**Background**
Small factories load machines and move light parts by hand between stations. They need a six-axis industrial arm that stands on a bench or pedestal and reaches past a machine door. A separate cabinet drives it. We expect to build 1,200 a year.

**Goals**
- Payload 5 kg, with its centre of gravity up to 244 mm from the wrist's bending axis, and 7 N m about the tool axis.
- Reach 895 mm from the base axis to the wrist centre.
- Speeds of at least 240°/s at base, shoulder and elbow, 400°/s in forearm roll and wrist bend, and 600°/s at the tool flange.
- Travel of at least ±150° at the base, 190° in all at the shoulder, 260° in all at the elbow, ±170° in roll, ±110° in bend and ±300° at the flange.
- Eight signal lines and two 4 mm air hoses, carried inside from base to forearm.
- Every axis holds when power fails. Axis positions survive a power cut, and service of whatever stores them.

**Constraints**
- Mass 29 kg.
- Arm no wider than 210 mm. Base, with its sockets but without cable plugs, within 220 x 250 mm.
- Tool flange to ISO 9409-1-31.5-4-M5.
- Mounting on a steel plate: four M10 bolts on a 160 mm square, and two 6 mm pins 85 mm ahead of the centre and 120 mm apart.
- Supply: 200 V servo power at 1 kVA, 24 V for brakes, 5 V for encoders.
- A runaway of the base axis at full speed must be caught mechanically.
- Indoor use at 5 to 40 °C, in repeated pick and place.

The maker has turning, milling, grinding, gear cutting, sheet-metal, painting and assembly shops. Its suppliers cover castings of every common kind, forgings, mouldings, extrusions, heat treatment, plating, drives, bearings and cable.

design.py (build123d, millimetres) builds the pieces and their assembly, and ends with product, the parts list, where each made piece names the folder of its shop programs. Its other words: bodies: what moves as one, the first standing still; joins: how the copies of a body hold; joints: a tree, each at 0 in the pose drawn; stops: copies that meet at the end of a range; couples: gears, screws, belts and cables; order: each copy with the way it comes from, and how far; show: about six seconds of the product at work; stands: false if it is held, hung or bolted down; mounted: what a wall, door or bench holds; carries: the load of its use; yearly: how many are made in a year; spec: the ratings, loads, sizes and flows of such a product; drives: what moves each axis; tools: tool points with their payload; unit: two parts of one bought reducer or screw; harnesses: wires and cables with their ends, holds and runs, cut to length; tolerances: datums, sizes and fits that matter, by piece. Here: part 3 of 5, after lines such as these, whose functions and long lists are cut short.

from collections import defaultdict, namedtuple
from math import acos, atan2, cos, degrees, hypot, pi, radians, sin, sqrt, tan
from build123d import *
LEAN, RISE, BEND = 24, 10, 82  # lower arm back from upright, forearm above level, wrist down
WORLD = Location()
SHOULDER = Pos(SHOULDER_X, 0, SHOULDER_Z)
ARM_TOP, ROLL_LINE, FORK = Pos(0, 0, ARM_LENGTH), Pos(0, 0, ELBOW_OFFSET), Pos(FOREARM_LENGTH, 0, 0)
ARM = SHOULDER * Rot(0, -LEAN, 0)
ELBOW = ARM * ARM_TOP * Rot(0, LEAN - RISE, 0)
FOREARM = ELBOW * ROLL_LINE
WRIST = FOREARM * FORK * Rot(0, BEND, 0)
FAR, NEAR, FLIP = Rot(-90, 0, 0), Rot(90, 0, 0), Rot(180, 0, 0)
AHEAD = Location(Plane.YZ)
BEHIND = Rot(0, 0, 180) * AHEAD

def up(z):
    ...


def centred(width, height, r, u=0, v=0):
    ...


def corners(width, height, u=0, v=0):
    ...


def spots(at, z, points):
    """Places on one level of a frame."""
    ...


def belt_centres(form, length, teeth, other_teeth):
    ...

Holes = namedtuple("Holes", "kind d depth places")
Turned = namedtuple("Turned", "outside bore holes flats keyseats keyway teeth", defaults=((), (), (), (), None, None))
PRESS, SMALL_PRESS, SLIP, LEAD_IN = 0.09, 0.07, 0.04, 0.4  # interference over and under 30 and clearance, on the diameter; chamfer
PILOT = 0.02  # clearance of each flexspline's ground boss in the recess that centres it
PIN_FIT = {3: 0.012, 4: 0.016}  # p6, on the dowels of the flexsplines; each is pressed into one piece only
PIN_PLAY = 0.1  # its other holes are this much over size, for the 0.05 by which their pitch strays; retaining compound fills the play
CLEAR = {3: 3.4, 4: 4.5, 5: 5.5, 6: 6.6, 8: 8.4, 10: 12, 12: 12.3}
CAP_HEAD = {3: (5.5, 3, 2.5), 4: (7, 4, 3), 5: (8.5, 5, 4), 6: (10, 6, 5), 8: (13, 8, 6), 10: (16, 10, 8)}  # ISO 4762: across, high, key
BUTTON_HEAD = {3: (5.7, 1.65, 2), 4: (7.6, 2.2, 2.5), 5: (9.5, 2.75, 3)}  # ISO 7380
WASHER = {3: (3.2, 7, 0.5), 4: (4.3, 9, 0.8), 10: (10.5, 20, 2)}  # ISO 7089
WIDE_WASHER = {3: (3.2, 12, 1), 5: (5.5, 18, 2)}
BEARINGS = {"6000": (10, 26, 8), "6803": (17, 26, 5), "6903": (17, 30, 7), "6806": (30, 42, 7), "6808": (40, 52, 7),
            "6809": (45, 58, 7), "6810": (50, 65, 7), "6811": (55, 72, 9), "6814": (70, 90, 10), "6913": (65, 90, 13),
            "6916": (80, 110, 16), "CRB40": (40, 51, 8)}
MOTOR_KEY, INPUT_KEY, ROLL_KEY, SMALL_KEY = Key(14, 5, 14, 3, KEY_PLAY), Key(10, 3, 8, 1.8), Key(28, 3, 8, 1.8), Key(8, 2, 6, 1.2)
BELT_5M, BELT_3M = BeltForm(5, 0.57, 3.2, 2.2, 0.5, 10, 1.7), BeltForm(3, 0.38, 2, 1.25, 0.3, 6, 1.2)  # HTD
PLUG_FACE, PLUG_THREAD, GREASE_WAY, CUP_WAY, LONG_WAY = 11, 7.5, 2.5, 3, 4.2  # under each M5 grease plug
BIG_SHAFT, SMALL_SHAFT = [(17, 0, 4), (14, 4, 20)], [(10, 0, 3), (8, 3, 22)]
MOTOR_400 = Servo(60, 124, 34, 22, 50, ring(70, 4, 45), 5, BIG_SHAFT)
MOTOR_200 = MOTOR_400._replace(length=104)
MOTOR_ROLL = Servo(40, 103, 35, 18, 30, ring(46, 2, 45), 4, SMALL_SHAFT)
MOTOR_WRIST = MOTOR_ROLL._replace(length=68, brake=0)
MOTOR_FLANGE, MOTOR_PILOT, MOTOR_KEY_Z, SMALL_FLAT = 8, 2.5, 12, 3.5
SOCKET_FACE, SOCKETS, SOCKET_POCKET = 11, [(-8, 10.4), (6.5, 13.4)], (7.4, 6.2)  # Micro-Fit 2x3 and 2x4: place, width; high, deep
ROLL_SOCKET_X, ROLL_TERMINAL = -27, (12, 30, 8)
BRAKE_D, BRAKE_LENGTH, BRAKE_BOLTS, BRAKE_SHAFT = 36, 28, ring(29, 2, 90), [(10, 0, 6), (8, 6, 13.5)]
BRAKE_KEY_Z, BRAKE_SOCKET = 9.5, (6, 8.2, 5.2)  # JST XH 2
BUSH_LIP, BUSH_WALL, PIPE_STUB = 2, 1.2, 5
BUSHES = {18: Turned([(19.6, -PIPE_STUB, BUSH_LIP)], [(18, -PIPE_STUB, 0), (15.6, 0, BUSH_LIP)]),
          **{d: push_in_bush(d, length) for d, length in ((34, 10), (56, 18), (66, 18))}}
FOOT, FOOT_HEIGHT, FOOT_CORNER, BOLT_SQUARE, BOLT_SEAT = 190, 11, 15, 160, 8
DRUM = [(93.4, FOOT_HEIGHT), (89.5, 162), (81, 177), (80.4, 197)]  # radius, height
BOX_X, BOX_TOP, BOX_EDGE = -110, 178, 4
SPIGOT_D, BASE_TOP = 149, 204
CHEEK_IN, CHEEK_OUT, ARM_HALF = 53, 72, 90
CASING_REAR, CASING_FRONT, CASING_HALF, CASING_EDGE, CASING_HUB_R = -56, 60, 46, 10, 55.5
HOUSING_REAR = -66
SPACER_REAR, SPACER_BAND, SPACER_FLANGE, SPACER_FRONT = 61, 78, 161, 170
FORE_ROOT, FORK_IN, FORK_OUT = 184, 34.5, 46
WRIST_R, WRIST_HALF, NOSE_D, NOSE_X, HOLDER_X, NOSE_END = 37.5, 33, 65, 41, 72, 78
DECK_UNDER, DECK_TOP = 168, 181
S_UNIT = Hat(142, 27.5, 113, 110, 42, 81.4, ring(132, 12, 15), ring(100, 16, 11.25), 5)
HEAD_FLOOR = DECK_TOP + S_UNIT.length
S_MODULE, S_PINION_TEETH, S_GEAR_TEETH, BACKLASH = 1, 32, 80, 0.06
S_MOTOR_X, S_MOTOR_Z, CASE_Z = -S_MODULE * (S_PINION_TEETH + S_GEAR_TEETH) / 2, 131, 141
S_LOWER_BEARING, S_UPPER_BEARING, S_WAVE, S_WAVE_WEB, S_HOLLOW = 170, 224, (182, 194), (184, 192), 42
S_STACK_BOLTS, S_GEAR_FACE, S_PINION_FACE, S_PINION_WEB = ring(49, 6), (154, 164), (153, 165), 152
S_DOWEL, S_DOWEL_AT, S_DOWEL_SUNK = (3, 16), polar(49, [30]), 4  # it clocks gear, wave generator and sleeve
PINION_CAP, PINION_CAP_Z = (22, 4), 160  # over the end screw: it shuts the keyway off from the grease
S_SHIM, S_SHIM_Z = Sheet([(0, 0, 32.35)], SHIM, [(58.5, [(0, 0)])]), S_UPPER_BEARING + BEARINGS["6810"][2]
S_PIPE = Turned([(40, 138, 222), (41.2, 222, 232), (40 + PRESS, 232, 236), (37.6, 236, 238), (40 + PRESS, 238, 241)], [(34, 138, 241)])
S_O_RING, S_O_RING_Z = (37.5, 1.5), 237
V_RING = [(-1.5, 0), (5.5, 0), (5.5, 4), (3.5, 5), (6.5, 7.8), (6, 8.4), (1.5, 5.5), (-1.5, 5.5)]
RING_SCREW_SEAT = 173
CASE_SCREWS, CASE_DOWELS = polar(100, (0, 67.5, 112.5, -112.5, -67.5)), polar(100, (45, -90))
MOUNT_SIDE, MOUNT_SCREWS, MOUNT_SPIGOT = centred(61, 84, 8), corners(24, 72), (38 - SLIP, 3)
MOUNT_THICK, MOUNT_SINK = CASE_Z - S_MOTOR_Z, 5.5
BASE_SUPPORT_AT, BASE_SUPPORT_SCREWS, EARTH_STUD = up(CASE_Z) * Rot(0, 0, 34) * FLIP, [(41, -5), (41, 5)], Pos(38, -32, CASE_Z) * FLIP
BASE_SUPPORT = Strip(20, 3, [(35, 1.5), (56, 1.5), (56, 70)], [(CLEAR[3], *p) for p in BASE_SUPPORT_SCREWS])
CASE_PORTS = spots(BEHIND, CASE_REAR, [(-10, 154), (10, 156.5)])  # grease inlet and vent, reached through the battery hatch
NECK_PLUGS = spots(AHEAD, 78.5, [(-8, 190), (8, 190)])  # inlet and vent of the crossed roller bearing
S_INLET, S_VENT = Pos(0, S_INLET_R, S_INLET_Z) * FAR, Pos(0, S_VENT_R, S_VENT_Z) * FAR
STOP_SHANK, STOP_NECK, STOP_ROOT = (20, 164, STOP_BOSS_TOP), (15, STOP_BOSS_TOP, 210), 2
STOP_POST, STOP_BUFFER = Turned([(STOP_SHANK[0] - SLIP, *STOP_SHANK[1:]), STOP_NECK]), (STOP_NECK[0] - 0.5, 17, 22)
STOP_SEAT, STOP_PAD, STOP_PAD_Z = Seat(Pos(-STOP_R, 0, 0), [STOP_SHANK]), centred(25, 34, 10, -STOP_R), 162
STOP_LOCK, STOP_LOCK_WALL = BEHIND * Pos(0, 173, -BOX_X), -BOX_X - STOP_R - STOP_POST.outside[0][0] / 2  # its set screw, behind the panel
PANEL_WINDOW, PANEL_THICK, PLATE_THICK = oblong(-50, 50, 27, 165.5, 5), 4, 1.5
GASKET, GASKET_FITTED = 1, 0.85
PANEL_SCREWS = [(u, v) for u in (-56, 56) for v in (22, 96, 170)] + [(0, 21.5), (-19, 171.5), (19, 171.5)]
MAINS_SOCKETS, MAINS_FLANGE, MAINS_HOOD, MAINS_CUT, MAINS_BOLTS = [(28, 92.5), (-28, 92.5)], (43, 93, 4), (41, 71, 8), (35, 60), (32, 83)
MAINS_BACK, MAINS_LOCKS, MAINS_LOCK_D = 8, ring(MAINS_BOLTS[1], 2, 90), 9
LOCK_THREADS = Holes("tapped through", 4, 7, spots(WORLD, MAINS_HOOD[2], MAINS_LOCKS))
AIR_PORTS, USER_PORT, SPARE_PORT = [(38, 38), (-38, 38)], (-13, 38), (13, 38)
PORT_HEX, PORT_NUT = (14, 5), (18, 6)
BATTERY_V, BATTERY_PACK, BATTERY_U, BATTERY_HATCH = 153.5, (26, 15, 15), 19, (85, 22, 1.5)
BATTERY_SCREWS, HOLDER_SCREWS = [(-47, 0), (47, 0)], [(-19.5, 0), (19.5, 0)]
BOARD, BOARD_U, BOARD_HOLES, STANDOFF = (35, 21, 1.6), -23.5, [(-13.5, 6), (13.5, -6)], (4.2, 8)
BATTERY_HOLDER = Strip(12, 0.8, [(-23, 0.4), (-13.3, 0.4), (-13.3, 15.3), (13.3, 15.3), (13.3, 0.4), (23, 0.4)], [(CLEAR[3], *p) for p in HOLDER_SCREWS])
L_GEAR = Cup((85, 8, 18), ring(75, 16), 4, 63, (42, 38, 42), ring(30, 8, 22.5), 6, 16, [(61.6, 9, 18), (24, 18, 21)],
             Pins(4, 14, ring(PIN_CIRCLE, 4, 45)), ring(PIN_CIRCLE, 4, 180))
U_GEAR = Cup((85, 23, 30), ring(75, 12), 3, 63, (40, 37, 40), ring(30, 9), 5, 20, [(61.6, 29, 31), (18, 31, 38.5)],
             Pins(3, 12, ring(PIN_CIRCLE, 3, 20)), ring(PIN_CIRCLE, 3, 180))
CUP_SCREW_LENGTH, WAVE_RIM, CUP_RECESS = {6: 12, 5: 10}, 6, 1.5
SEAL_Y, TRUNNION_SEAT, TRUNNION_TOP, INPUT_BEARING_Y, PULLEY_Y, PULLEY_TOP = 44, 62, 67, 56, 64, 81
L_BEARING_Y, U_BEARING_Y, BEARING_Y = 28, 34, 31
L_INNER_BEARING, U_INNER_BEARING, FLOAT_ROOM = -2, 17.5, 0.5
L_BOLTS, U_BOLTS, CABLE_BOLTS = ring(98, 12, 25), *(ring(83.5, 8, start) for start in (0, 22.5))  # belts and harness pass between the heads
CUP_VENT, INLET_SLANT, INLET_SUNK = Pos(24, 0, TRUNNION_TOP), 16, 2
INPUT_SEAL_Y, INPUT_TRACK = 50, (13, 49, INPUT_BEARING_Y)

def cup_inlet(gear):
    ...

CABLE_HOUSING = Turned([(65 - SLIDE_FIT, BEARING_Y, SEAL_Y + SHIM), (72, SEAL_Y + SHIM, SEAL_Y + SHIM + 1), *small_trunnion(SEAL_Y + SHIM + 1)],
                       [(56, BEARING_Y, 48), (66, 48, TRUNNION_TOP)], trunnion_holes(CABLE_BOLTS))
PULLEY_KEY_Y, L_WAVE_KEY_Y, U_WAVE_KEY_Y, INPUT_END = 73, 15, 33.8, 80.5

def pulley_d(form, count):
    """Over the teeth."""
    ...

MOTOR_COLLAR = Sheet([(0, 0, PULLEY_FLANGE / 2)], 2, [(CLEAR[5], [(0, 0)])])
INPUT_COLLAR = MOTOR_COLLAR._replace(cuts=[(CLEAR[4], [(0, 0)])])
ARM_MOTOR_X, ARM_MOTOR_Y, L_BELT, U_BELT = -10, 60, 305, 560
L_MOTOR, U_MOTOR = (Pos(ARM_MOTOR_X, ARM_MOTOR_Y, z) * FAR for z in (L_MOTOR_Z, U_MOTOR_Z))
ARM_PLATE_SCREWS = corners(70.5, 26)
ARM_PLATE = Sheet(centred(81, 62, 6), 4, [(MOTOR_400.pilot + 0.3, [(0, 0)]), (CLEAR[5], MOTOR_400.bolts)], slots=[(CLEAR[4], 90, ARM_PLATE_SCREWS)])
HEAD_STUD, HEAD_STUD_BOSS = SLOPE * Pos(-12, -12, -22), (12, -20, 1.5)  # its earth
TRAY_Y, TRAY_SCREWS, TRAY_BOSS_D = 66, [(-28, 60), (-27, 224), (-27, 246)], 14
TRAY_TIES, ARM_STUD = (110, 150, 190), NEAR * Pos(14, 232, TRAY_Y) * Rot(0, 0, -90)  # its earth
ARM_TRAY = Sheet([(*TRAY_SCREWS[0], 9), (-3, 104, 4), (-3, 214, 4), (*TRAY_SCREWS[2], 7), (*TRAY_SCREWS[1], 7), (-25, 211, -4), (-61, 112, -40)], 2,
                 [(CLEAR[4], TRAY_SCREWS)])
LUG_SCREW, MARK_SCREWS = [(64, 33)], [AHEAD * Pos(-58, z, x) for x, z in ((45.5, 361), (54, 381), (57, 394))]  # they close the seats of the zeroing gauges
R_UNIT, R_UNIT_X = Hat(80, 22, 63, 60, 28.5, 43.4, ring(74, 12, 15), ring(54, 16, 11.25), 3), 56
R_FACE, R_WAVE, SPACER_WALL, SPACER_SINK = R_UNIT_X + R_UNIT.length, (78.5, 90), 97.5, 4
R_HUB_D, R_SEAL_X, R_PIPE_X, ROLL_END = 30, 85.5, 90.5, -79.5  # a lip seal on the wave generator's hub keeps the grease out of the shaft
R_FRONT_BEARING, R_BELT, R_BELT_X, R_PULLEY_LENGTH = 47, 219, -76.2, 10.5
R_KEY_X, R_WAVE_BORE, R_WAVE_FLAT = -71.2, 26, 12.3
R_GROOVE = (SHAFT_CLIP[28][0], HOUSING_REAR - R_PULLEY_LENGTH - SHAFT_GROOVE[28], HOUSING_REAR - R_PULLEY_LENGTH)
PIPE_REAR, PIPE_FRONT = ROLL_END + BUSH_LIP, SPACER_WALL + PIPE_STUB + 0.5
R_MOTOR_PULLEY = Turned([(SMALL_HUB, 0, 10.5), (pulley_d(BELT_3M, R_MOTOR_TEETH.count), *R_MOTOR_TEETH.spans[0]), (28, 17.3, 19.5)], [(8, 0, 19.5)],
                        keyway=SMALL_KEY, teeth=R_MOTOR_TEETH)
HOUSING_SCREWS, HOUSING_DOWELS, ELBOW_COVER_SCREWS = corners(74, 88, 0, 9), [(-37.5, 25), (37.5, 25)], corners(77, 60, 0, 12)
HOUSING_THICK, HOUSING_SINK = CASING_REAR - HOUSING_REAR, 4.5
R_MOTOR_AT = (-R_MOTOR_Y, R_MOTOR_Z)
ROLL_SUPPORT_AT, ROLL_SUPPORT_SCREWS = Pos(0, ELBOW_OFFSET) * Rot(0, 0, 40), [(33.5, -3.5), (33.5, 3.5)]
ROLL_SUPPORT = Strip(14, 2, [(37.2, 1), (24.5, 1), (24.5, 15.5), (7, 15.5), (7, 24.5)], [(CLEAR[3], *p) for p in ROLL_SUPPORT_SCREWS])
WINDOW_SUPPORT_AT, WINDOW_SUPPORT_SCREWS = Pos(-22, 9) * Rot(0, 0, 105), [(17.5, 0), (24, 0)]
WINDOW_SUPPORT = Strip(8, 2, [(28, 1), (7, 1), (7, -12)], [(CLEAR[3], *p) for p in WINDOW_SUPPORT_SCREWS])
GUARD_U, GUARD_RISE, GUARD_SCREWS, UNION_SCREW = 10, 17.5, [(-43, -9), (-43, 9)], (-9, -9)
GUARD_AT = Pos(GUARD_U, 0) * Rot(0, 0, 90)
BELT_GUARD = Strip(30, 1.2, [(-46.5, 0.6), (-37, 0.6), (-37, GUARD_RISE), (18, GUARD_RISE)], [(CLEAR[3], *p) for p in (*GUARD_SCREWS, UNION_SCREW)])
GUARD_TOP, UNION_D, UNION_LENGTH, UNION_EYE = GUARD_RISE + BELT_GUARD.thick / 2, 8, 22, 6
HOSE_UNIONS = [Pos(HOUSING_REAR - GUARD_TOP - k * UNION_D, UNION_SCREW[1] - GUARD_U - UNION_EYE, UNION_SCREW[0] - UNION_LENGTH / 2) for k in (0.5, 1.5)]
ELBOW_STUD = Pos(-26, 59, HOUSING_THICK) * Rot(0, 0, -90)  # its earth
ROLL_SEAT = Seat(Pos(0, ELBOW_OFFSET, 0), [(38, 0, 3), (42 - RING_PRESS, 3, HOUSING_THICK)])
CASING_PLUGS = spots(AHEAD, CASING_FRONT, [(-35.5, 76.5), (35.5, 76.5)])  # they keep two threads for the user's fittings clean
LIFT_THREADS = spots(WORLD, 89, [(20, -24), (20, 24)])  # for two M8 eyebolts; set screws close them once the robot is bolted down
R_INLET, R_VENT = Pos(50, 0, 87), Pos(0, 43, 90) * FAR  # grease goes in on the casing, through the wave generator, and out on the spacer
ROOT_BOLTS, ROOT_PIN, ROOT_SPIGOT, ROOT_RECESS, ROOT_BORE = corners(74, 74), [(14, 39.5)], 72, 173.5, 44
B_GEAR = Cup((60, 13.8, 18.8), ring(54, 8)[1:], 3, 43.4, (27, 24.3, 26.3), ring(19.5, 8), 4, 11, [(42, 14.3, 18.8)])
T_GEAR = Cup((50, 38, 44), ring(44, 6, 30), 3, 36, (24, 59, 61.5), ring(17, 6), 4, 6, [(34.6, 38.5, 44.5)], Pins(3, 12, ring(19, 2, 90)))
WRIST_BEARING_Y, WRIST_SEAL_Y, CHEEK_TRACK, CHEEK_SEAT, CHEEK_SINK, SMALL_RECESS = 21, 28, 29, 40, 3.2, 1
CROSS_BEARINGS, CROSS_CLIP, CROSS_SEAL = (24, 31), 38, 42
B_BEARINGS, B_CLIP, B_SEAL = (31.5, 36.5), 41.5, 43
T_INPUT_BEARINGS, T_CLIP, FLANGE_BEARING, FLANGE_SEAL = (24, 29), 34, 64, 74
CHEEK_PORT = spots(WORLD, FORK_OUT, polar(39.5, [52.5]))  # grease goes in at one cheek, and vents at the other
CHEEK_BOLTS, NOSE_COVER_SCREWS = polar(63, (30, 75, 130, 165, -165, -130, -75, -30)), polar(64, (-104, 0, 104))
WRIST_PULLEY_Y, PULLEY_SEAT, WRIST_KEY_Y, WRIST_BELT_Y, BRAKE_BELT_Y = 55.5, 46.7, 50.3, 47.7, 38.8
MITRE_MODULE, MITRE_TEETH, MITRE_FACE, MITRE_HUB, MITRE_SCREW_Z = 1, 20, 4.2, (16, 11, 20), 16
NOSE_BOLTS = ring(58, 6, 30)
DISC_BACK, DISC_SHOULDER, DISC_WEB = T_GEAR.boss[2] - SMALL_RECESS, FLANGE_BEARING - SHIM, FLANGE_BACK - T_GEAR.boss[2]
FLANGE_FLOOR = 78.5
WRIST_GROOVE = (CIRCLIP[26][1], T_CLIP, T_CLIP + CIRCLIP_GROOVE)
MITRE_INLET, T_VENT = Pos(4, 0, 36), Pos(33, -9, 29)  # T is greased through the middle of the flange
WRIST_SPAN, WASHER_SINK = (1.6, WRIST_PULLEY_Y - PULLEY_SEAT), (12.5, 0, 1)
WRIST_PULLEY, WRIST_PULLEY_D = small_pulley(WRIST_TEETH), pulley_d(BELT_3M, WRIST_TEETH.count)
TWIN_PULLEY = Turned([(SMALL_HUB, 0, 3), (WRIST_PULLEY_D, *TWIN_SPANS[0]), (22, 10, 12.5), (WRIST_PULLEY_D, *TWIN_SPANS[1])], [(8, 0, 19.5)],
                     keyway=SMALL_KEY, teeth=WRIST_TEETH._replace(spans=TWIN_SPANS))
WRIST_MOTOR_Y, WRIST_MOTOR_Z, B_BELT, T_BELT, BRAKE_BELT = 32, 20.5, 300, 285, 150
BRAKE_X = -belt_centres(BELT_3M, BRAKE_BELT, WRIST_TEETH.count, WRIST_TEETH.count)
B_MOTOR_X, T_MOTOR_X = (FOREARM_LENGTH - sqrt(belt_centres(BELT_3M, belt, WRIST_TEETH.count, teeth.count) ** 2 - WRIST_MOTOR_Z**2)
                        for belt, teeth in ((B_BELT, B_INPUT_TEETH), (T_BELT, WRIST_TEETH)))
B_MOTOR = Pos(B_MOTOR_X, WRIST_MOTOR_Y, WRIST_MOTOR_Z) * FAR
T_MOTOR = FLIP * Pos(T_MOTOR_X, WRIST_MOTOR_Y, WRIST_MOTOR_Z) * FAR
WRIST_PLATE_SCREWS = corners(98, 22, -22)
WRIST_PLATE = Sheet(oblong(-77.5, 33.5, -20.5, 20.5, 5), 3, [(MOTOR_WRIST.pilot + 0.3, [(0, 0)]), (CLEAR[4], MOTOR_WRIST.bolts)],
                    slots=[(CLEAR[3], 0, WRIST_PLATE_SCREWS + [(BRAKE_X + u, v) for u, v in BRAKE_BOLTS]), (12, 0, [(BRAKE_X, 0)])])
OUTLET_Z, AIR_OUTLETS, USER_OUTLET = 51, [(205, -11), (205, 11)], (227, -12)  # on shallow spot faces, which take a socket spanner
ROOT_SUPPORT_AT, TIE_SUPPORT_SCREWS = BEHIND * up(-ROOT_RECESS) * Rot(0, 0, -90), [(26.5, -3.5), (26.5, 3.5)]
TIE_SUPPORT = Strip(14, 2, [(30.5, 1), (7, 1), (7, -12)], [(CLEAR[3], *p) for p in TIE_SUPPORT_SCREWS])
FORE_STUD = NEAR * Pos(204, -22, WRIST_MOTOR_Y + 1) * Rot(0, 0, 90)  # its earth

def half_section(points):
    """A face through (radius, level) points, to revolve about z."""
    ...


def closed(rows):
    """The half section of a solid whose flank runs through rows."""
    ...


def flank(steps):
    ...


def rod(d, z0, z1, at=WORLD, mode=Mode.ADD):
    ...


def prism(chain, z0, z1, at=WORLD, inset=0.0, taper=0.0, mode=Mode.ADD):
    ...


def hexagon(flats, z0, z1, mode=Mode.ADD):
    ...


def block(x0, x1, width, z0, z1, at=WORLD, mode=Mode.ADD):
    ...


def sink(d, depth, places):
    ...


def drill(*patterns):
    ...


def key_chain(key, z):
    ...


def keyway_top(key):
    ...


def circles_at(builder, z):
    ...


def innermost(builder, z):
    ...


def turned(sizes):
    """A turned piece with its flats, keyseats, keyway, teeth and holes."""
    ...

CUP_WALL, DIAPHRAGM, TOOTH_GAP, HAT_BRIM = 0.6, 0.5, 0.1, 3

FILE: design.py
def make_circular_spline(gear):
    d, z0, z1 = gear.ring
    return turned(Turned([(d - SLIP, z0, z1)], [(gear.cup_d + 2 * TOOTH_GAP, z0, z1)], [Holes("clear", CLEAR[gear.ring_screw], z1 - z0, spots(WORLD, z1, gear.ring_bolts))]))


def make_flexspline(gear):
    (boss_d, z0, z1), r, mouth = gear.boss, gear.cup_d / 2, gear.ring[1] + 0.5
    boss = (boss_d - PILOT) / 2
    with BuildPart() as cup:
        revolve(half_section([(r - CUP_WALL, mouth), (r, mouth), (r, z0 + DIAPHRAGM), (boss, z0 + DIAPHRAGM), (boss, z1), (gear.hole / 2, z1),
                              (gear.hole / 2, z0), (r - CUP_WALL, z0)]), Axis.Z)
        sink(CLEAR[gear.boss_screw], z1 - z0, spots(WORLD, z1, gear.boss_bolts))
        if gear.pins:
            sink(gear.pins.d + PIN_PLAY, z1 - z0, spots(FLIP, -z0, gear.pins.points))
        if gear.grease_holes:
            sink(CUP_WAY, z1 - z0, spots(WORLD, z1, gear.grease_holes))
    return cup.part


MITRE_THREAD = Holes("tapped through", 3, 4.5, [up(MITRE_SCREW_Z) * AHEAD * up(MITRE_HUB[0] / 2)])


def make_mitre_gear():
    """The cone's apex is the origin."""
    pitch, cone = MITRE_MODULE * MITRE_TEETH / 2, MITRE_MODULE * MITRE_TEETH / sqrt(2)
    toe = 1 - MITRE_FACE / cone
    flank_points = [(-1.4, 0.95), (-0.5, 0.86), (0, 0.72), (0.5, 0.53), (1, 0.28)]  # above the pitch cone, half thickness; in modules
    heel = [Vector(pitch + h * MITRE_MODULE / sqrt(2), s * w * MITRE_MODULE, pitch - h * MITRE_MODULE / sqrt(2))
            for s in (1, -1) for h, w in flank_points[::s]]
    root_r, root_z = pitch - 1.25 * MITRE_MODULE / sqrt(2), pitch + 1.25 * MITRE_MODULE / sqrt(2)
    hub_d, _, hub_end = MITRE_HUB
    with BuildPart() as tooth:
        loft([Face(Wire.make_polygon([p * f for p in heel])) for f in (1, toe)])
    with BuildPart() as gear:
        revolve(half_section([(4, root_z * toe + 0.7), (root_r * toe - 0.7, root_z * toe + 0.7), (root_r * toe, root_z * toe), (root_r, root_z),
                              (hub_d / 2, root_z + root_r - hub_d / 2), (hub_d / 2, hub_end), (4, hub_end)]), Axis.Z)
        with PolarLocations(0, MITRE_TEETH):
            add(tooth.part)
        drill(MITRE_THREAD)
    return gear.part


def stator_end(motor):
    return motor.brake + motor.encoder - motor.length


def flange_threads(motor):
    return Holes("tapped through", motor.screw, MOTOR_FLANGE, spots(WORLD, 0, motor.bolts))


def motor_sockets(motor):
    """The mouths of the power and encoder sockets."""
    if motor is MOTOR_ROLL:
        return [Pos(ROLL_SOCKET_X, v, 0) * Rot(0, 0, 90) for v, _ in SOCKETS]
    return spots(AHEAD, SOCKET_FACE, [(u, motor.encoder / 2 - motor.length) for u, _ in SOCKETS])


def socket_pockets(motor):
    height, depth = SOCKET_POCKET
    for at, (_, width) in zip(motor_sockets(motor), SOCKETS):
        block(-width / 2, width / 2, height, -depth, 0, at, Mode.SUBTRACT)


def motor_barrel(motor):
    return centred(motor.square, motor.square, 0.3 * motor.square)


def make_stator(motor):
    with BuildPart() as stator:
        prism(centred(motor.square, motor.square, motor.screw), -MOTOR_FLANGE, 0)
        prism(motor_barrel(motor), stator_end(motor), -MOTOR_FLANGE)
        rod(motor.pilot - SLIP, 0, MOTOR_PILOT)
        rod(motor.square / 2 + 1, stator_end(motor) + 5, -MOTOR_FLANGE - 2, mode=Mode.SUBTRACT)
        rod(motor.shaft[0][0] + 0.1, stator_end(motor), MOTOR_PILOT, mode=Mode.SUBTRACT)
        drill(flange_threads(motor))
        if motor is MOTOR_ROLL:
            block(ROLL_SOCKET_X - ROLL_TERMINAL[0] / 2, -motor.square / 2 + 1, ROLL_TERMINAL[1], -ROLL_TERMINAL[2], 0)
            socket_pockets(motor)
    return stator.part


def end_thread(shaft):
    d, depth = (5, 14) if shaft is BIG_SHAFT else (3, 7)
    return Holes("tapped through", d, depth, [up(shaft[-1][2])])


def keyed_end(shaft, z):
    """The key and the end thread that a bought shaft comes with."""
    key = MOTOR_KEY if shaft is BIG_SHAFT else SMALL_KEY
    prism(key_chain(key, z), 0, keyway_top(key) - 0.2, AHEAD, inset=SLIP / 2)
    drill(end_thread(shaft))


def make_rotor(motor):
    journal, end = motor.shaft[0][0], stator_end(motor)
    with BuildPart() as rotor:
        revolve(closed(flank([(6, 5 - motor.length, end - motor.brake), (journal, end - motor.brake, end + 6), (motor.square / 2, end + 6, -MOTOR_FLANGE - 3),
                              (journal, -MOTOR_FLANGE - 3, motor.shaft[0][2]), (motor.shaft[1][0] - SLIP, *motor.shaft[1][1:])])), Axis.Z)
        if motor.brake:
            rod(0.7 * motor.square, end - 9, end - 6)
        keyed_end(motor.shaft, MOTOR_KEY_Z)
    return rotor.part


def make_motor_brake(motor):
    end = stator_end(motor)
    with BuildPart() as brake:
        prism(motor_barrel(motor), end - motor.brake, end, inset=0.5)
        rod(0.7 * motor.square + 2, end - 9.2, end - 5.8, mode=Mode.SUBTRACT)
        rod(motor.shaft[0][0] + 1, end - motor.brake, end, mode=Mode.SUBTRACT)
    return brake.part


def make_encoder(motor):
    z0, z1 = -motor.length, motor.encoder - motor.length
    with BuildPart() as encoder:
        rod(0.95 * motor.square, z0, z1)
        fillet(encoder.edges().sort_by(Axis.Z)[0], 2)
        block(SOCKET_FACE, motor.square, motor.square, z0, z1 - 2, mode=Mode.SUBTRACT)
        rod(7, z0 + 4, z1, mode=Mode.SUBTRACT)
        rod(motor.shaft[0][0] + 1, z1 - 0.5, z1, mode=Mode.SUBTRACT)
        if motor is not MOTOR_ROLL:
            socket_pockets(motor)
    return encoder.part


BRAKE_THREADS = Holes("tapped through", 3, 6, spots(WORLD, 0, BRAKE_BOLTS))


def make_brake_body():
    with BuildPart() as body:
        rod(BRAKE_D, -BRAKE_LENGTH, 0)
        chamfer(body.edges().filter_by(GeomType.CIRCLE), LEAD_IN)
        rod(BRAKE_SHAFT[0][0] + 0.1, -20, 0, mode=Mode.SUBTRACT)
        rod(BRAKE_D - 6, -11.2, -7.8, mode=Mode.SUBTRACT)
        block(-BRAKE_SOCKET[0] / 2, BRAKE_SOCKET[0] / 2, BRAKE_SOCKET[1], -BRAKE_LENGTH, BRAKE_SOCKET[2] - BRAKE_LENGTH, mode=Mode.SUBTRACT)
        drill(BRAKE_THREADS)
    return body.part


def make_brake_rotor():
    (journal, _, shoulder), (d, _, end) = BRAKE_SHAFT
    with BuildPart() as rotor:
        revolve(closed(flank([(journal, -19, -11), (BRAKE_D - 8, -11, -8), (journal, -8, shoulder), (d - SLIP, shoulder, end)])), Axis.Z)
        keyed_end(BRAKE_SHAFT, BRAKE_KEY_Z)
    return rotor.part


def make_belt(length, form, teeth, other_teeth):
    """The belt's back, from a pulley at the origin to one on +x."""
    chain = [(0, 0, pulley_d(form, teeth) / 2), (belt_centres(form, length, teeth, other_teeth), 0, pulley_d(form, other_teeth) / 2)]
    with BuildPart() as belt:
        prism(chain, 0, form.width, inset=-form.back)
        prism(chain, 0, form.width, mode=Mode.SUBTRACT)
    return belt.part


def make_bearing_ring(code, outer):
    d, outside, width = BEARINGS[code]
    race = d + 0.32 * (outside - d)
    small, large = (race + 0.6, outside) if outer else (d, race)
    with BuildPart() as piece:
        rod(large, 0, width)
        if outer:
            chamfer(piece.edges().filter_by(GeomType.CIRCLE), 0.3)
        rod(small, 0, width, mode=Mode.SUBTRACT)
    return piece.part


def make_lip_seal(d, outside, width):
    """Open toward z = 0."""
    r0, r1 = d / 2, outside / 2
    wall = min((r1 - r0) / 4, 1.5)
    with BuildPart() as seal:
        revolve(half_section([(r1 - wall, 0), (r1, 0), (r1, width), (r0 + wall / 2, width), (r0 - 0.02, 0.55 * width), (r0 - 0.02, 0.35 * width),
                              (r0 + wall, 0.3 * width), (r0 + 1.5 * wall, width - wall), (r1 - wall, width - wall)]), Axis.Z)
    return seal.part


def make_v_ring():
    with BuildPart() as seal:
        revolve(Pos(SPIGOT_D / 2, 0, DRUM[-1][1]) * half_section(V_RING), Axis.Z)
    return seal.part


def make_sealing_cap(d, width):
    """Open toward z = 0."""
    with BuildPart() as cap:
        add(turned(Turned([(d, 0, width)])))
        rod(d - 2.4, 0, width - 1.2, mode=Mode.SUBTRACT)
    return cap.part


def make_bush(d):
    with BuildPart() as bush:
        revolve(half_section(flank(BUSHES[d].outside) + flank(BUSHES[d].bore)[::-1]), Axis.Z)
        fillet(innermost(bush, BUSH_LIP), 0.9 * BUSH_LIP)
        fillet(circles_at(bush, BUSHES[d].bore[0][1]), 0.3)
    return bush.part


def make_o_ring(d, cord):
    with BuildPart() as seal:
        Torus((d + cord) / 2, cord / 2)
    return seal.part


def make_washer(d, outside, thick):
    with BuildPart() as washer:
        rod(outside, 0, thick)
        rod(d, 0, thick, mode=Mode.SUBTRACT)
    return washer.part


def make_circlip(inside, outside, thick):
    with BuildPart() as clip:
        add(make_washer(inside, outside, thick))
        block(0, outside, 0.2 * inside, 0, thick, mode=Mode.SUBTRACT)
    return clip.part


def make_key(sizes):
    with BuildPart() as key:
        prism(key_chain(sizes, 0), 0, sizes.width)
    return key.part


def make_dowel(d, length):
    return turned(Turned([(d, 0, length)]))


def make_cup_dowel(sizes):
    return make_dowel(sizes.d + PIN_FIT[sizes.d], sizes.length)


def make_cap_screw(d, length):
    across, high, key = CAP_HEAD[d]
    with BuildPart() as screw:
        revolve(closed([(0.38 * d, -length), (d / 2, 0.12 * d - length), (d / 2, 0), (across / 2, 0), (across / 2, 0.9 * high), (0.45 * across, high)]), Axis.Z)
        hexagon(key, 0.45 * high, high, Mode.SUBTRACT)
    return screw.part


def make_button_screw(d, length):
    across, high, key = BUTTON_HEAD[d]
    with BuildPart() as screw:
        with BuildSketch(Plane.XZ):
            with BuildLine():
                Polyline((0.62 * key, high), (0, high), (0, -length), (0.38 * d, -length), (d / 2, 0.12 * d - length), (d / 2, 0), (across / 2, 0), (across / 2, 0.15 * high))
                RadiusArc((0.62 * key, high), (across / 2, 0.15 * high), 0.6 * across)
            make_face()
        revolve(axis=Axis.Z)
        hexagon(key, 0.4 * high, high, Mode.SUBTRACT)
    return screw.part


def make_set_screw(d, length):
    with BuildPart() as screw:
        revolve(closed([(0.38 * d, -length), (d / 2, 0.12 * d - length), (d / 2, 0)]), Axis.Z)
        hexagon(d / 2, -0.4 * length, 0, Mode.SUBTRACT)
    return screw.part


def make_port(sizes):
    """An air union, signal socket or blank that screws into a wall."""
    with BuildPart() as port:
        hexagon(PORT_HEX[0], 0, PORT_HEX[1])
        rod(10, 0, PORT_HEX[1], mode=Mode.SUBTRACT)
        add(turned(sizes))
    return port.part


def make_hose_union(d, length):
    eye = Pos(0, UNION_EYE, length / 2) * AHEAD
    with BuildPart() as union:
        add(turned(Turned([(d - 1.5, 0, 2), (d, 2, length - 2), (d - 1.5, length - 2, length)], [(4, 0, 10), (2.5, 10, length - 10), (4, length - 10, length)])))
        rod(6.5, -d / 2, d / 2, eye)
        rod(3.2, -d / 2, d / 2, eye, Mode.SUBTRACT)
    return union.part


def make_nut(d, flats, height):
    with BuildPart() as nut:
        hexagon(flats, 0, height)
        rod(d, 0, height, mode=Mode.SUBTRACT)
    return nut.part


def make_panel_socket():
    with BuildPart() as socket:
        prism(centred(*MAINS_FLANGE[:2], 4), 0, MAINS_FLANGE[2])
        prism(centred(*MAINS_HOOD[:2], 5), 0, MAINS_HOOD[2])
        prism(centred(*MAINS_HOOD[:2], 5), 1.5, MAINS_HOOD[2], inset=2.5, mode=Mode.SUBTRACT)
        prism(centred(*MAINS_CUT, 3), -MAINS_BACK, MAINS_HOOD[2] - 1, inset=1.5)
        for at in spots(WORLD, 0, MAINS_LOCKS):
            rod(MAINS_LOCK_D, 0, MAINS_HOOD[2], at)
        drill(LOCK_THREADS)
        sink(1.8, 6, [Pos(4 * i - 10, 6 * j - 18, MAINS_HOOD[2] - 1) for i in range(6) for j in range(7)])
        sink(CLEAR[4], MAINS_FLANGE[2], spots(WORLD, MAINS_FLANGE[2], corners(*MAINS_BOLTS)))
    return socket.part


def make_battery():
    length, width, height = BATTERY_PACK
    with BuildPart() as pack:
        block(-length / 2, length / 2, width, 0, height)
        fillet(pack.edges(), 3)
    return pack.part


# ================================================================ where each copy goes, in the order of assembly
PLACES, HOST, JOINS, FASTENERS = defaultdict(list), {}, [], {}
# Cap screws are of class 12.9. Every screw goes in with medium thread lock, every plug with thread sealant. The cast covers, the bottom cover and
# the faces that close a grease room are bedded on liquid gasket. Neither these nor the grease are drawn
# All heights count from the face of the user's steel mounting plate. The floor bolts go into it, and end at the product's zero.
FLOOR_BOLT_LENGTH = 20
MOUNTING_FACE = up(FLOOR_BOLT_LENGTH - WASHER[10][2] - BOLT_SEAT)


def point(at):
    return [round(c, 3) for c in at.position]


def product_point(at):
    return point(MOUNTING_FACE * at)


def way(at):
    return [round(c, 6) for c in Plane(at).z_dir]


def copy(piece, host, at, join=None):
    """Enters a copy. Its host is a body, or a copy that it moves with and may be joined to."""
    PLACES[piece].append(at)
    name = f"{piece}-{len(PLACES[piece])}"
    HOST[name] = host
    if join:
        JOINS.append([name, host, join])
    return name


def put(names, source, travel):
    return {"put": names, "from": way(source), "travel": travel}


def fit(piece, host, at, source=None, travel=80, join=None):
    """One copy, which comes along the z of its own place unless another frame is given."""
    return put([copy(piece, host, at, join)], source or at, travel)


def first(piece, host, at):
    return {"put": [copy(piece, host, at)]}


def group(name, steps, source, travel):
    return [{"group": name, "steps": steps}, put(["@" + name], source, travel)]


def several(piece, host, places, travel=60, join=None):
    return put([copy(piece, host, at, join) for at in places], places[0], travel)


def screws(kind, d, length, host, places, travel=None):
    piece = f"{kind} M{d}x{length}"
    FASTENERS[piece] = (kind, d, length)
    return several(piece, host, places, travel or length + 10)


def washed_screws(d, length, host, places):
    return [several(f"Washer M{d}", host, places), screws("Screw", d, length, host, [at * up(WASHER[d][2]) for at in places])]


def bearing(code, shaft, housing, at, source=None, travel=80, inner="press", outer="press"):
    """inner, outer: how each ring is joined to its seat; a floating ring has no join."""
    return put([copy(f"Bearing {code} inner", shaft, at, inner), copy(f"Bearing {code} outer", housing, at, outer)], source or at, travel)


def seal(size, housing, at, source=None):
    # The rubber jacket and the lip are drawn as fitted, without their oversize
    return fit(f"Seal {size}", housing, at, source, join="press")


def bush(d, host, at):
    return fit(f"Cable bush {d}", host, at, join="press")


def cup_dowels(gear, host, at):
    return several(f"Cup dowel {gear.pins.d}", host, spots(at * FLIP, -gear.boss[1] - gear.pins.length, gear.pins.points), join="press")


def servo(kind, host, rotor, at, source=None):
    parts = ["stator", "encoder"] + ["brake"] * bool(MOTORS[kind][0].brake)
    return put([*(copy(f"{kind} {part}", host, at) for part in parts), copy(f"{kind} rotor", rotor, at)], source or at * FLIP, 60)


def key_step(key, host, at):
    return fit("Small key" if key is SMALL_KEY else "Key", host, at * AHEAD * up(key.shaft / 2 - key.sunk), travel=8)


def end_screw(host, end):
    return [fit("End washer M3", host, end, travel=30), screws("Button screw", 3, 6, host, [end * up(WIDE_WASHER[3][2])])]


def pulley(piece, sizes, host, at):
    """A small pulley, with its washer and end screw."""
    return [fit(piece, host, at, travel=40), *end_screw(host, at * up(sizes.outside[-1][2]))]


def belt(piece, host, at, towards, source=None):
    """A belt round the pulley on the z of one place and that on another. It slides on from the side, before the flange or collar that keeps it."""
    offset = (at.inverse() * towards).position
    return fit(piece, host, at * Rot(0, 0, degrees(atan2(offset.Y, offset.X))), source, 30)


MOTORS = {"Motor 400": (MOTOR_400, "AC servo motor 400 W 200 V 2.8 A, 1.27 N m, 24 V brake, absolute encoder", (850, 300, 430, 70)),
          "Motor 200": (MOTOR_200, "AC servo motor 200 W 200 V 1.6 A, 0.64 N m, 24 V brake, absolute encoder", (600, 220, 430, 70)),
          "Roll motor": (MOTOR_ROLL, "AC servo motor 100 W 200 V 0.9 A, 0.32 N m, 24 V brake, absolute encoder", (260, 85, 200, 30)),
          "Wrist motor": (MOTOR_WRIST, "AC servo motor 100 W 200 V 0.9 A, 0.32 N m, absolute encoder", (260, 80, 0, 30))}
S_MOUNT = Pos(S_MOTOR_X, 0, S_MOTOR_Z)
S_SERVO, L_SERVO, U_SERVO = S_MOUNT, ARM * L_MOTOR * Rot(0, 0, -90), ARM * U_MOTOR
ROLL_HOUSING = ELBOW * BEHIND * up(-CASING_REAR)
R_SERVO = ROLL_HOUSING * Pos(*R_MOTOR_AT)
B_SERVO, T_SERVO = (FOREARM * motor * Rot(0, 0, 180) for motor in (B_MOTOR, T_MOTOR))
B_BRAKE, T_BRAKE = (FOREARM * motor * Pos(BRAKE_X, 0) for motor in (B_MOTOR, T_MOTOR))
PANEL_FACE = BEHIND * up(GASKET_FITTED + PANEL_THICK - BOX_X)
BATTERY_SIDE = PANEL_FACE * Pos(0, BATTERY_V, GASKET_FITTED) * FLIP
ROLL, B_SIDE, T_SIDE, NOSE = FOREARM * AHEAD, FOREARM * FORK * FAR, FOREARM * FORK * NEAR, WRIST * AHEAD

def s_axis():
    unit = up(HEAD_FLOOR) * FLIP
    meshed = Rot(0, 0, 180 / S_GEAR_TEETH)
    pinion = Pos(S_MOTOR_X, 0)
    pipe, foot, top = S_PIPE.bore[0]
    return [
        first("Base", "base", WORLD),
        bearing("6811", "S gear-1", "Base-1", up(S_LOWER_BEARING)),
        *group("S gear", [first("S gear", "S input", meshed),
                          several("Stack dowel", "S gear-1", spots(meshed, S_WAVE_WEB[0] - S_DOWEL_SUNK, S_DOWEL_AT), join="press")], FLIP, 220),
        fit("S collar", "S input", WORLD),
        fit("S wave generator", "S input", meshed),
        fit("S sleeve", "S input", meshed),
        screws("Screw", 3, 45, "S input", spots(meshed * FLIP, -S_GEAR_FACE[0], S_STACK_BOLTS), 210),
        fit("Stop post", "base", STOP_SEAT.at),
        screws("Set screw", 4, 4, "base", [STOP_LOCK * up(4 - STOP_LOCK_WALL)]),
        fit("Stop buffer", "Stop post-1", STOP_SEAT.at * up(STOP_NECK[2] - STOP_BUFFER[2]), join="press"),
        fit("V ring", "Base-1", WORLD, join="press"),
        screws("Plug", 5, 6, "base", NECK_PLUGS),
        screws("Plug", 5, 6, "base", [S_VENT]),
        *group("head", [
            first("Head", "head", WORLD),
            screws("Earth screw", 4, 6, "head", [HEAD_STUD], 40),
            screws("Plug", 5, 6, "head", [S_INLET]),
            *group("S pipe", [first("S pipe", "head", WORLD), fit("O ring", "head", up(S_O_RING_Z), travel=20), bush(pipe, "S pipe-1", up(top))], FLIP, 120),
            bush(pipe, "S pipe-1", up(foot) * FLIP),
            fit("S shim", "head", up(S_SHIM_Z), FLIP, 120),
            bearing("6810", "S sleeve-1", "Head-1", up(S_UPPER_BEARING), FLIP, 120),
            put([copy("S flexspline", "head", unit), copy("S circular spline", "base", unit)], FLIP, 120),
            screws("Screw", 5, 40, "head", spots(unit, S_UNIT.outer, S_UNIT.outer_bolts))], WORLD, 100),
        screws("Screw", 5, 30, "base", spots(FLIP, -RING_SCREW_SEAT, S_UNIT.ring_bolts), 210),
        *group("gear case", [
            first("Gear case", "base", WORLD),
            several("Dowel", "Gear case-1", spots(WORLD, DECK_UNDER - 6, CASE_DOWELS), join="press"),
            seal("40x52x8", "Gear case-1", up(CASE_Z + 8) * FLIP),
            screws("Plug", 5, 6, "base", CASE_PORTS),
            fit("Base support", "base", BASE_SUPPORT_AT),
            screws("Button screw", 3, 8, "base", spots(BASE_SUPPORT_AT, BASE_SUPPORT.thick, BASE_SUPPORT_SCREWS))], FLIP, 200),
        screws("Screw", 4, 35, "base", spots(FLIP, -CASE_Z, CASE_SCREWS), 200),
        screws("Earth screw", 4, 6, "base", [EARTH_STUD], 170),
        *group("S motor", [
            first("Motor mount", "base", S_MOUNT),
            seal("25x35x6", "Motor mount-1", S_MOUNT * up(9.5) * FLIP),
            servo("Motor 400", "base", "S rotor", S_SERVO),
            screws("Screw", 5, 12, "base", spots(S_MOUNT, MOUNT_THICK - MOUNT_SINK, MOTOR_400.bolts)),
            fit("S pinion", "S rotor", pinion),
            fit("End washer M5", "S rotor", pinion * up(S_PINION_WEB)),
            screws("Screw", 5, 16, "S rotor", [pinion * up(S_PINION_WEB + WIDE_WASHER[5][2])]),
            fit("Sealing cap", "S pinion-1", pinion * up(PINION_CAP_Z), join="press")], FLIP, 200),
        screws("Screw", 4, 20, "base", spots(S_MOUNT * FLIP, 0, MOUNT_SCREWS), 170)]


def drive_housing(axis, gear, at, bolts, key_y, hub, bearing_y, pulley):
    """The housing of L or U, with its cup, input shaft and pulley."""
    shaft = f"{axis} input"
    return [
        *group(f"{axis} drive", [
            first(f"{axis} housing", "arm", at),
            cup_dowels(gear, f"{axis} housing-1", at),
            seal("13x20x5", f"{axis} housing-1", at * up(INPUT_SEAL_Y)),
            bearing("6000", f"{axis} shaft-1", f"{axis} housing-1", at * up(INPUT_BEARING_Y)),
            fit("Circlip 26", "arm", at * up(PULLEY_Y)),
            *(screws("Plug", 5, 6, "arm", [at * port]) for port in (cup_inlet(gear), CUP_VENT)),
            fit(f"{axis} flexspline", "arm", at, at * FLIP),
            screws("Screw", gear.boss_screw, CUP_SCREW_LENGTH[gear.boss_screw], "arm", spots(at * FLIP, -gear.boss[1], gear.boss_bolts), 50),
            *group(f"{axis} shaft", [
                first(f"{axis} shaft", shaft, at),
                key_step(INPUT_KEY, shaft, at * up(key_y)),
                fit(f"{axis} wave generator", shaft, at, at * FLIP),
                fit("Shaft clip 10", shaft, at * up(gear.wave[0][1]) * FLIP),
                bearing("6000", f"{axis} shaft-1", hub, at * up(bearing_y), at * FLIP, outer=None)], at * FLIP, 90),
            key_step(INPUT_KEY, shaft, at * up(PULLEY_KEY_Y)),
            fit(pulley, shaft, at * up(PULLEY_Y))], at, 100),
        screws("Screw", 4, 12, "arm", spots(at, TRUNNION_TOP, bolts))]


def hub_side(at, hub, housing, code="6913", level=BEARING_Y):
    return [bearing(code, housing, hub, at * up(level), inner="glue"), seal("75x100x7", hub, at * up(SEAL_Y))]


def cable_housing(axis, at, housing):
    (inner, foot, _), (outer, _, top) = CABLE_HOUSING.bore
    return [*group(f"{axis} cable side", [first("Cable housing", "arm", at), bush(inner, housing, at * up(foot) * FLIP), bush(outer, housing, at * up(top)),
                                          fit("Arm shim", "arm", at * up(SEAL_Y), at * FLIP)], at, 80),
            screws("Screw", 4, 12, "arm", spots(at, TRUNNION_TOP, CABLE_BOLTS))]


def arm_motor(axis, kind, plate, at, length, hub):
    rotor, shaft, end = f"{axis} rotor", f"{axis} input", at * up(PULLEY_TOP - ARM_MOTOR_Y)
    return [
        *group(f"{axis} motor", [
            first("Arm plate", "arm", plate),
            servo(kind, "arm", rotor, at),
            screws("Button screw", 5, 10, "arm", spots(at, ARM_PLATE.thick, MOTOR_400.bolts)),
            fit("L motor pulley", rotor, at * up(PULLEY_Y - ARM_MOTOR_Y))], at, 160),
        *washed_screws(4, 12, "arm", spots(plate, ARM_PLATE.thick, ARM_PLATE_SCREWS)),
        belt(f"Belt {length}", "arm", end * up(-BELT_5M.width - 1), hub),
        fit("Motor collar", rotor, end),
        screws("Button screw", 5, 10, rotor, [end * up(MOTOR_COLLAR.thick)]),
        fit("Input collar", shaft, hub * FAR * up(PULLEY_TOP)),
        screws("Button screw", 4, 10, shaft, [hub * FAR * up(PULLEY_TOP + INPUT_COLLAR.thick)])]


def l_axis():
    hub = SHOULDER * FAR
    return [
        fit("L circular spline", "head", hub),
        screws("Screw", 4, 16, "head", spots(hub, L_GEAR.ring[2], L_GEAR.ring_bolts), 60),
        bearing("6916", "L housing-1", "Head-1", hub * up(L_BEARING_Y), inner="glue"),
        seal("90x110x7", "Head-1", hub * up(SEAL_Y)),
        *hub_side(SHOULDER * NEAR, "Head-1", "Cable housing-1"),
        fit("Lower arm", "arm", ARM, travel=150),
        screws("Plug", 5, 6, "arm", spots(ARM * NEAR, -CHEEK_IN, LUG_SCREW)),
        screws("Plug", 3, 4, "arm", [ARM * at for at in MARK_SCREWS]),
        *drive_housing("L", L_GEAR, ARM * FAR, L_BOLTS, L_WAVE_KEY_Y, "Head-1", L_INNER_BEARING, "Arm input pulley"),
        *cable_housing("L", ARM * NEAR, "Cable housing-1"),
        *arm_motor("L", "Motor 400", ARM * L_MOTOR, L_SERVO, L_BELT, ARM)]


def u_axis():
    hub, top = ELBOW * FAR, ARM * ARM_TOP
    return [
        *group("elbow", [
            first("Elbow casing", "elbow", ELBOW),
            screws("Plug", 5, 6, "elbow", [ELBOW * at for at in CASING_PLUGS]),
            screws("Plug", 5, 6, "elbow", [ELBOW * R_INLET]),
            screws("Set screw", 8, 8, "elbow", [ELBOW * at for at in LIFT_THREADS]),
            fit("U circular spline", "elbow", hub),
            screws("Screw", 3, 14, "elbow", spots(hub, U_GEAR.ring[2], U_GEAR.ring_bolts), 50),
            *hub_side(hub, "Elbow casing-1", "U housing-1", "6814", U_BEARING_Y),
            *hub_side(ELBOW * NEAR, "Elbow casing-1", "Cable housing-2")], ARM, 180),
        *drive_housing("U", U_GEAR, top * FAR, U_BOLTS, U_WAVE_KEY_Y, "Elbow casing-1", U_INNER_BEARING, "U input pulley"),
        *cable_housing("U", top * NEAR, "Cable housing-2"),
        *arm_motor("U", "Motor 200", U_SERVO, U_SERVO, U_BELT, top),
        fit("Arm tray", "arm", ARM * NEAR * up(TRAY_Y)),
        screws("Button screw", 4, 8, "arm", spots(ARM * NEAR, TRAY_Y + ARM_TRAY.thick, TRAY_SCREWS)),
        screws("Earth screw", 4, 6, "arm", [ARM * ARM_STUD])]


def tie_support(piece, sizes, host, at):
    return [fit(piece, host, at), screws("Button screw", 3, 6, host, spots(at, sizes.thick, [cut[1:] for cut in sizes.cuts]))]


def belt_guard(at):
    eye = at * Pos(*UNION_SCREW, GUARD_TOP)
    return [*group("belt guard", [first("Belt guard", "elbow", at), *(fit("Hose union", "elbow", ELBOW * union, at) for union in HOSE_UNIONS),
                                  screws("Screw", 3, 20, "elbow", [eye * up(len(HOSE_UNIONS) * UNION_D)]),
                                  fit("Nut M3", "elbow", eye * up(-BELT_GUARD.thick) * FLIP, travel=20)], at, 80),
            screws("Button screw", 3, 6, "elbow", spots(at, BELT_GUARD.thick, GUARD_SCREWS))]


def r_axis():
    unit, back = ROLL * up(R_UNIT_X), ROLL_HOUSING * up(HOUSING_THICK)
    support = back * ROLL_SUPPORT_AT
    return [
        bearing("6808", "Roll shaft-1", "Elbow casing-1", ROLL * up(R_FRONT_BEARING)),
        fit("Roll shaft", "R input", ROLL, travel=160),
        put([copy("R flexspline", "elbow", unit), copy("R circular spline", "forearm", unit), copy("R wave generator", "Roll shaft-1", ROLL, "press")], ROLL, 60),
        screws("Screw", 3, 30, "elbow", spots(unit, R_UNIT.outer, R_UNIT.outer_bolts)),
        *group("roll housing", [
            first("Roll housing", "elbow", ROLL_HOUSING),
            several("Dowel", "Roll housing-1", spots(ROLL_HOUSING, -3.5, HOUSING_DOWELS), join="press"),
            bearing("6806", "Roll shaft-1", "Roll housing-1", ROLL_HOUSING * ROLL_SEAT.at * up(ROLL_SEAT.steps[1][1])),
            *tie_support("Window support", WINDOW_SUPPORT, "elbow", back * WINDOW_SUPPORT_AT),
            servo("Roll motor", "elbow", "R rotor", R_SERVO),
            screws("Button screw", 4, 16, "elbow", spots(R_SERVO, HOUSING_THICK, MOTOR_ROLL.bolts))], back, 130),
        screws("Screw", 4, 12, "elbow", spots(back, -HOUSING_SINK, HOUSING_SCREWS)),
        screws("Earth screw", 4, 6, "elbow", [ROLL_HOUSING * ELBOW_STUD]),
        key_step(ROLL_KEY, "R input", ROLL * up(R_KEY_X)),
        fit("R input pulley", "R input", ROLL * up(HOUSING_REAR) * FLIP, travel=40),
        fit("Shaft clip 28", "R input", ROLL * up(R_GROOVE[2]) * FLIP, travel=30),
        belt(f"Belt {R_BELT}", "elbow", ROLL * up(R_BELT_X), R_SERVO, back),
        *pulley("R motor pulley", R_MOTOR_PULLEY, "R rotor", R_SERVO * up(SMALL_SHAFT[0][2])),
        fit("Roll support", "elbow", support),
        screws("Button screw", 3, 10, "elbow", spots(support, ROLL_SUPPORT.thick, ROLL_SUPPORT_SCREWS)),
        *belt_guard(back * GUARD_AT),
        *group("spacer", [
            first("Spacer", "forearm", ROLL),
            seal("30x37x4", "Spacer-1", ROLL * up(R_SEAL_X), ROLL * FLIP),
            screws("Plug", 5, 6, "forearm", [ROLL * R_VENT]),
            fit("Roll pipe", "Spacer-1", ROLL, ROLL * FLIP, join="press"),
            bush(18, "Roll pipe-1", ROLL * up(PIPE_REAR) * FLIP),
            bush(18, "Roll pipe-1", ROLL * up(PIPE_FRONT)),
            several("Dowel", "Spacer-1", spots(ROLL, SPACER_FRONT - 5, ROOT_PIN), join="press")], ROLL, 190),
        screws("Screw", 3, 20, "forearm", spots(ROLL, SPACER_WALL - SPACER_SINK, R_UNIT.ring_bolts), 110)]


def mitre_gear(host, at):
    screw = at * up(MITRE_SCREW_Z) * AHEAD * up(SMALL_FLAT + 4)
    return [fit("Gear collar", host, at, at * FLIP), fit("Mitre gear", host, at, at * FLIP), screws("Set screw", 3, 4, host, [screw], 8)]


def wave_end(axis, at, end):
    """A wave generator on its flat, with washer and end screw."""
    return [fit(f"{axis} wave generator", f"{axis} input", at, end), *end_screw(f"{axis} input", end)]


def wrist():
    shaft, far, near = NOSE * Rot(0, 0, MITRE_MESH), WRIST * FAR, WRIST * NEAR
    return [
        first("Wrist body", "wrist", WRIST),
        screws("Plug", 5, 6, "wrist", [WRIST * MITRE_INLET, WRIST * T_VENT]),
        *group("T shaft", [
            first("T shaft", "T input", shaft),
            *(bearing("6803", "T shaft-1", "Wrist body-1", NOSE * up(x), NOSE * FLIP) for x in reversed(T_INPUT_BEARINGS)),
            *mitre_gear("T input", shaft)], NOSE, 60),
        fit("Circlip 26", "wrist", NOSE * up(WRIST_GROOVE[1])),
        fit("T circular spline", "wrist", NOSE),
        screws("Screw", 3, 12, "wrist", spots(NOSE, T_GEAR.ring[2], T_GEAR.ring_bolts)),
        *wave_end("T", shaft, shaft * up(T_GEAR.wave[0][2])),
        *group("flange", [
            first("T housing", "wrist", NOSE),
            bearing("CRB40", "Tool flange-1", "T housing-1", NOSE * up(FLANGE_BEARING)),
            *group("tool flange", [first("Tool flange", "flange", NOSE), cup_dowels(T_GEAR, "Tool flange-1", NOSE)], NOSE, 80),
            fit("Flange shim", "flange", NOSE * up(DISC_SHOULDER), NOSE * FLIP),
            fit("Clamp disc", "flange", NOSE, NOSE * FLIP),
            fit("T flexspline", "flange", NOSE, NOSE * FLIP),
            screws("Screw", T_GEAR.boss_screw, 14, "flange", spots(NOSE * FLIP, -T_GEAR.boss[1], T_GEAR.boss_bolts), 40),
            screws("Brass plug", 5, 6, "flange", [NOSE * up(FLANGE_FLOOR)])], NOSE, 40),
        *group("bearing holder", [first("Bearing holder", "wrist", NOSE), seal("43x50x4", "Bearing holder-1", NOSE * up(FLANGE_SEAL))], NOSE, 40),
        screws("Screw", 3, 40, "wrist", spots(NOSE, NOSE_END - CHEEK_SINK, NOSE_BOLTS)),
        fit("B circular spline", "wrist", far),
        screws("Button screw", 3, 10, "wrist", spots(far, B_GEAR.ring[2], B_GEAR.ring_bolts), 40),
        bearing("6810", "B housing-1", "Wrist body-1", far * up(WRIST_BEARING_Y), inner="glue"),
        seal("56x66x5", "Wrist body-1", far * up(WRIST_SEAL_Y)),
        bearing("6809", "Cross housing-1", "Wrist body-1", near * up(WRIST_BEARING_Y), inner="glue"),
        seal("56x66x5", "Wrist body-1", near * up(WRIST_SEAL_Y))]


MITRE_MESH = (180 / MITRE_TEETH - BEND) % (360 / MITRE_TEETH)


def wrist_motor(axis, plate, at, brake, length, cheek, driven, shaft):
    """The motor and brake of B or T, their belts, and the driven pulley on the cheek."""
    rotor, disc = f"{axis} rotor", f"{axis} brake disc"
    return [
        *group(f"{axis} motor", [
            first("Wrist plate", "forearm", plate),
            servo("Wrist motor", "forearm", rotor, at),
            screws("Button screw", 4, 10, "forearm", spots(at, WRIST_PLATE.thick, MOTOR_WRIST.bolts)),
            put([copy("Brake body", "forearm", brake), copy("Brake rotor", disc, brake)], brake * FLIP, 40),
            *washed_screws(3, 8, "forearm", spots(brake, WRIST_PLATE.thick, BRAKE_BOLTS)),
            *pulley("Wrist pulley", WRIST_PULLEY, disc, brake * up(BRAKE_SHAFT[0][2] - WASHER_SINK[2])),
            belt(f"Belt {BRAKE_BELT}", "forearm", at * up(BRAKE_BELT_Y - WRIST_MOTOR_Y), brake),
            *pulley("Twin pulley", TWIN_PULLEY, rotor, at * up(SMALL_SHAFT[0][2]))], at, 110),
        *washed_screws(3, 8, "forearm", spots(plate, WRIST_PLATE.thick, WRIST_PLATE_SCREWS)),
        key_step(SMALL_KEY, shaft, cheek * up(WRIST_KEY_Y)),
        belt(f"Belt {length}", "forearm", at * up(WRIST_BELT_Y - WRIST_MOTOR_Y), cheek),
        fit(driven, shaft, cheek * up(WRIST_PULLEY_Y) * FLIP, cheek, 40),
        *end_screw(shaft, cheek * up(WRIST_PULLEY_Y - WASHER_SINK[2]))]


def belt_shaft(name, body, at, code, levels):
    """The bearings are pressed onto the shaft by their inner rings, and then slide into the housing with it."""
    return group(f"{name} shaft", [first(f"{name} shaft", body, at),
                                   *(bearing(code, f"{name} shaft-1", f"{name} housing-1", at * up(y), at * FLIP) for y in reversed(levels))], at, 60)


def forearm():
    return [
        first("Forearm", "forearm", FOREARM),
        *group("wrist", wrist(), ROLL, 100),
        *group("B drive", [
            first("B housing", "forearm", B_SIDE),
            *belt_shaft("B", "B input", B_SIDE, "6803", B_BEARINGS),
            fit("Circlip 26", "forearm", B_SIDE * up(B_CLIP)),
            screws("Plug", 5, 6, "forearm", [B_SIDE * at for at in CHEEK_PORT]),
            seal("20x26x3", "B housing-1", B_SIDE * up(B_SEAL)),
            fit("B flexspline", "forearm", B_SIDE, B_SIDE * FLIP),
            screws("Screw", B_GEAR.boss_screw, 6, "forearm", spots(B_SIDE * FLIP, -B_GEAR.boss[1], B_GEAR.boss_bolts)),
            *wave_end("B", B_SIDE, B_SIDE * up(B_GEAR.wave[0][1]) * FLIP)], B_SIDE, 60),
        screws("Screw", 3, 8, "forearm", spots(B_SIDE, FORK_OUT - CHEEK_SINK, CHEEK_BOLTS)),
        *group("cross drive", [
            first("Cross housing", "forearm", T_SIDE),
            *belt_shaft("Cross", "cross shaft", T_SIDE, "6903", CROSS_BEARINGS),
            fit("Circlip 30", "forearm", T_SIDE * up(CROSS_CLIP)),
            screws("Plug", 5, 6, "forearm", [T_SIDE * at for at in CHEEK_PORT]),
            fit("Wrist shim", "forearm", T_SIDE * up(WRIST_BEARING_Y + BEARINGS["6809"][2]), T_SIDE * FLIP),
            seal("20x30x4", "Cross housing-1", T_SIDE * up(CROSS_SEAL)),
            *mitre_gear("cross shaft", T_SIDE)], T_SIDE, 60),
        screws("Screw", 3, 8, "forearm", spots(T_SIDE, FORK_OUT - CHEEK_SINK, CHEEK_BOLTS)),
        *wrist_motor("B", FOREARM * B_MOTOR, B_SERVO, B_BRAKE, B_BELT, B_SIDE, "B input pulley", "B input"),
        *wrist_motor("T", FOREARM * T_MOTOR, T_SERVO, T_BRAKE, T_BELT, T_SIDE, "Wrist pulley", "cross shaft"),
        *tie_support("Tie support", TIE_SUPPORT, "forearm", FOREARM * ROOT_SUPPORT_AT),
        screws("Earth screw", 4, 6, "forearm", [FOREARM * FORE_STUD], 30),
        several("Air union", "forearm", spots(FOREARM, OUTLET_Z, AIR_OUTLETS)),
        fit("User socket", "forearm", FOREARM * Pos(*USER_OUTLET, OUTLET_Z))]


def rear_panel():
    inside = PANEL_FACE * up(-PANEL_THICK)
    ports = [*AIR_PORTS, USER_PORT, SPARE_PORT]
    return [
        fit("Panel gasket", "base", inside * up(-GASKET_FITTED)),
        *group("panel", [
            first("Panel", "base", inside),
            several("Panel socket", "base", spots(PANEL_FACE, 0, MAINS_SOCKETS)),
            screws("Button screw", 4, 8, "base", spots(PANEL_FACE, MAINS_FLANGE[2], [q for p in MAINS_SOCKETS for q in corners(*MAINS_BOLTS, *p)]), 40),
            several("Air union", "base", spots(PANEL_FACE, 0, AIR_PORTS)),
            fit("User socket", "base", PANEL_FACE * Pos(*USER_PORT)),
            fit("Blank plug", "base", PANEL_FACE * Pos(*SPARE_PORT)),
            several("Port nut", "base", [at * FLIP for at in spots(inside, 0, ports)])], BEHIND, 60),
        screws("Button screw", 4, 10, "base", spots(PANEL_FACE, 0, PANEL_SCREWS))]


def battery():
    board, pack = BATTERY_SIDE * Pos(BOARD_U, 0), BATTERY_SIDE * Pos(BATTERY_U, 0)
    return [
        fit("Battery gasket", "base", PANEL_FACE * Pos(0, BATTERY_V)),
        *group("battery", [
            first("Battery plate", "base", BATTERY_SIDE * up(-PANEL_THICK)),
            several("Standoff", "Battery plate-1", spots(board, -PANEL_THICK, BOARD_HOLES), join="press"),  # self-clinching
            fit("Battery board", "base", board * up(STANDOFF[1] - PANEL_THICK)),
            screws("Button screw", 3, 6, "base", spots(board, STANDOFF[1] - PANEL_THICK + BOARD[2], BOARD_HOLES)),
            fit("Battery", "base", pack),
            fit("Battery holder", "Battery-1", pack, join="clamp"),
            screws("Button screw", 3, 4, "base", spots(pack, BATTERY_HOLDER.thick, HOLDER_SCREWS), 30)], BEHIND, 60),
        screws("Button screw", 4, 10, "base", spots(BATTERY_SIDE * FLIP, PANEL_THICK, BATTERY_SCREWS))]
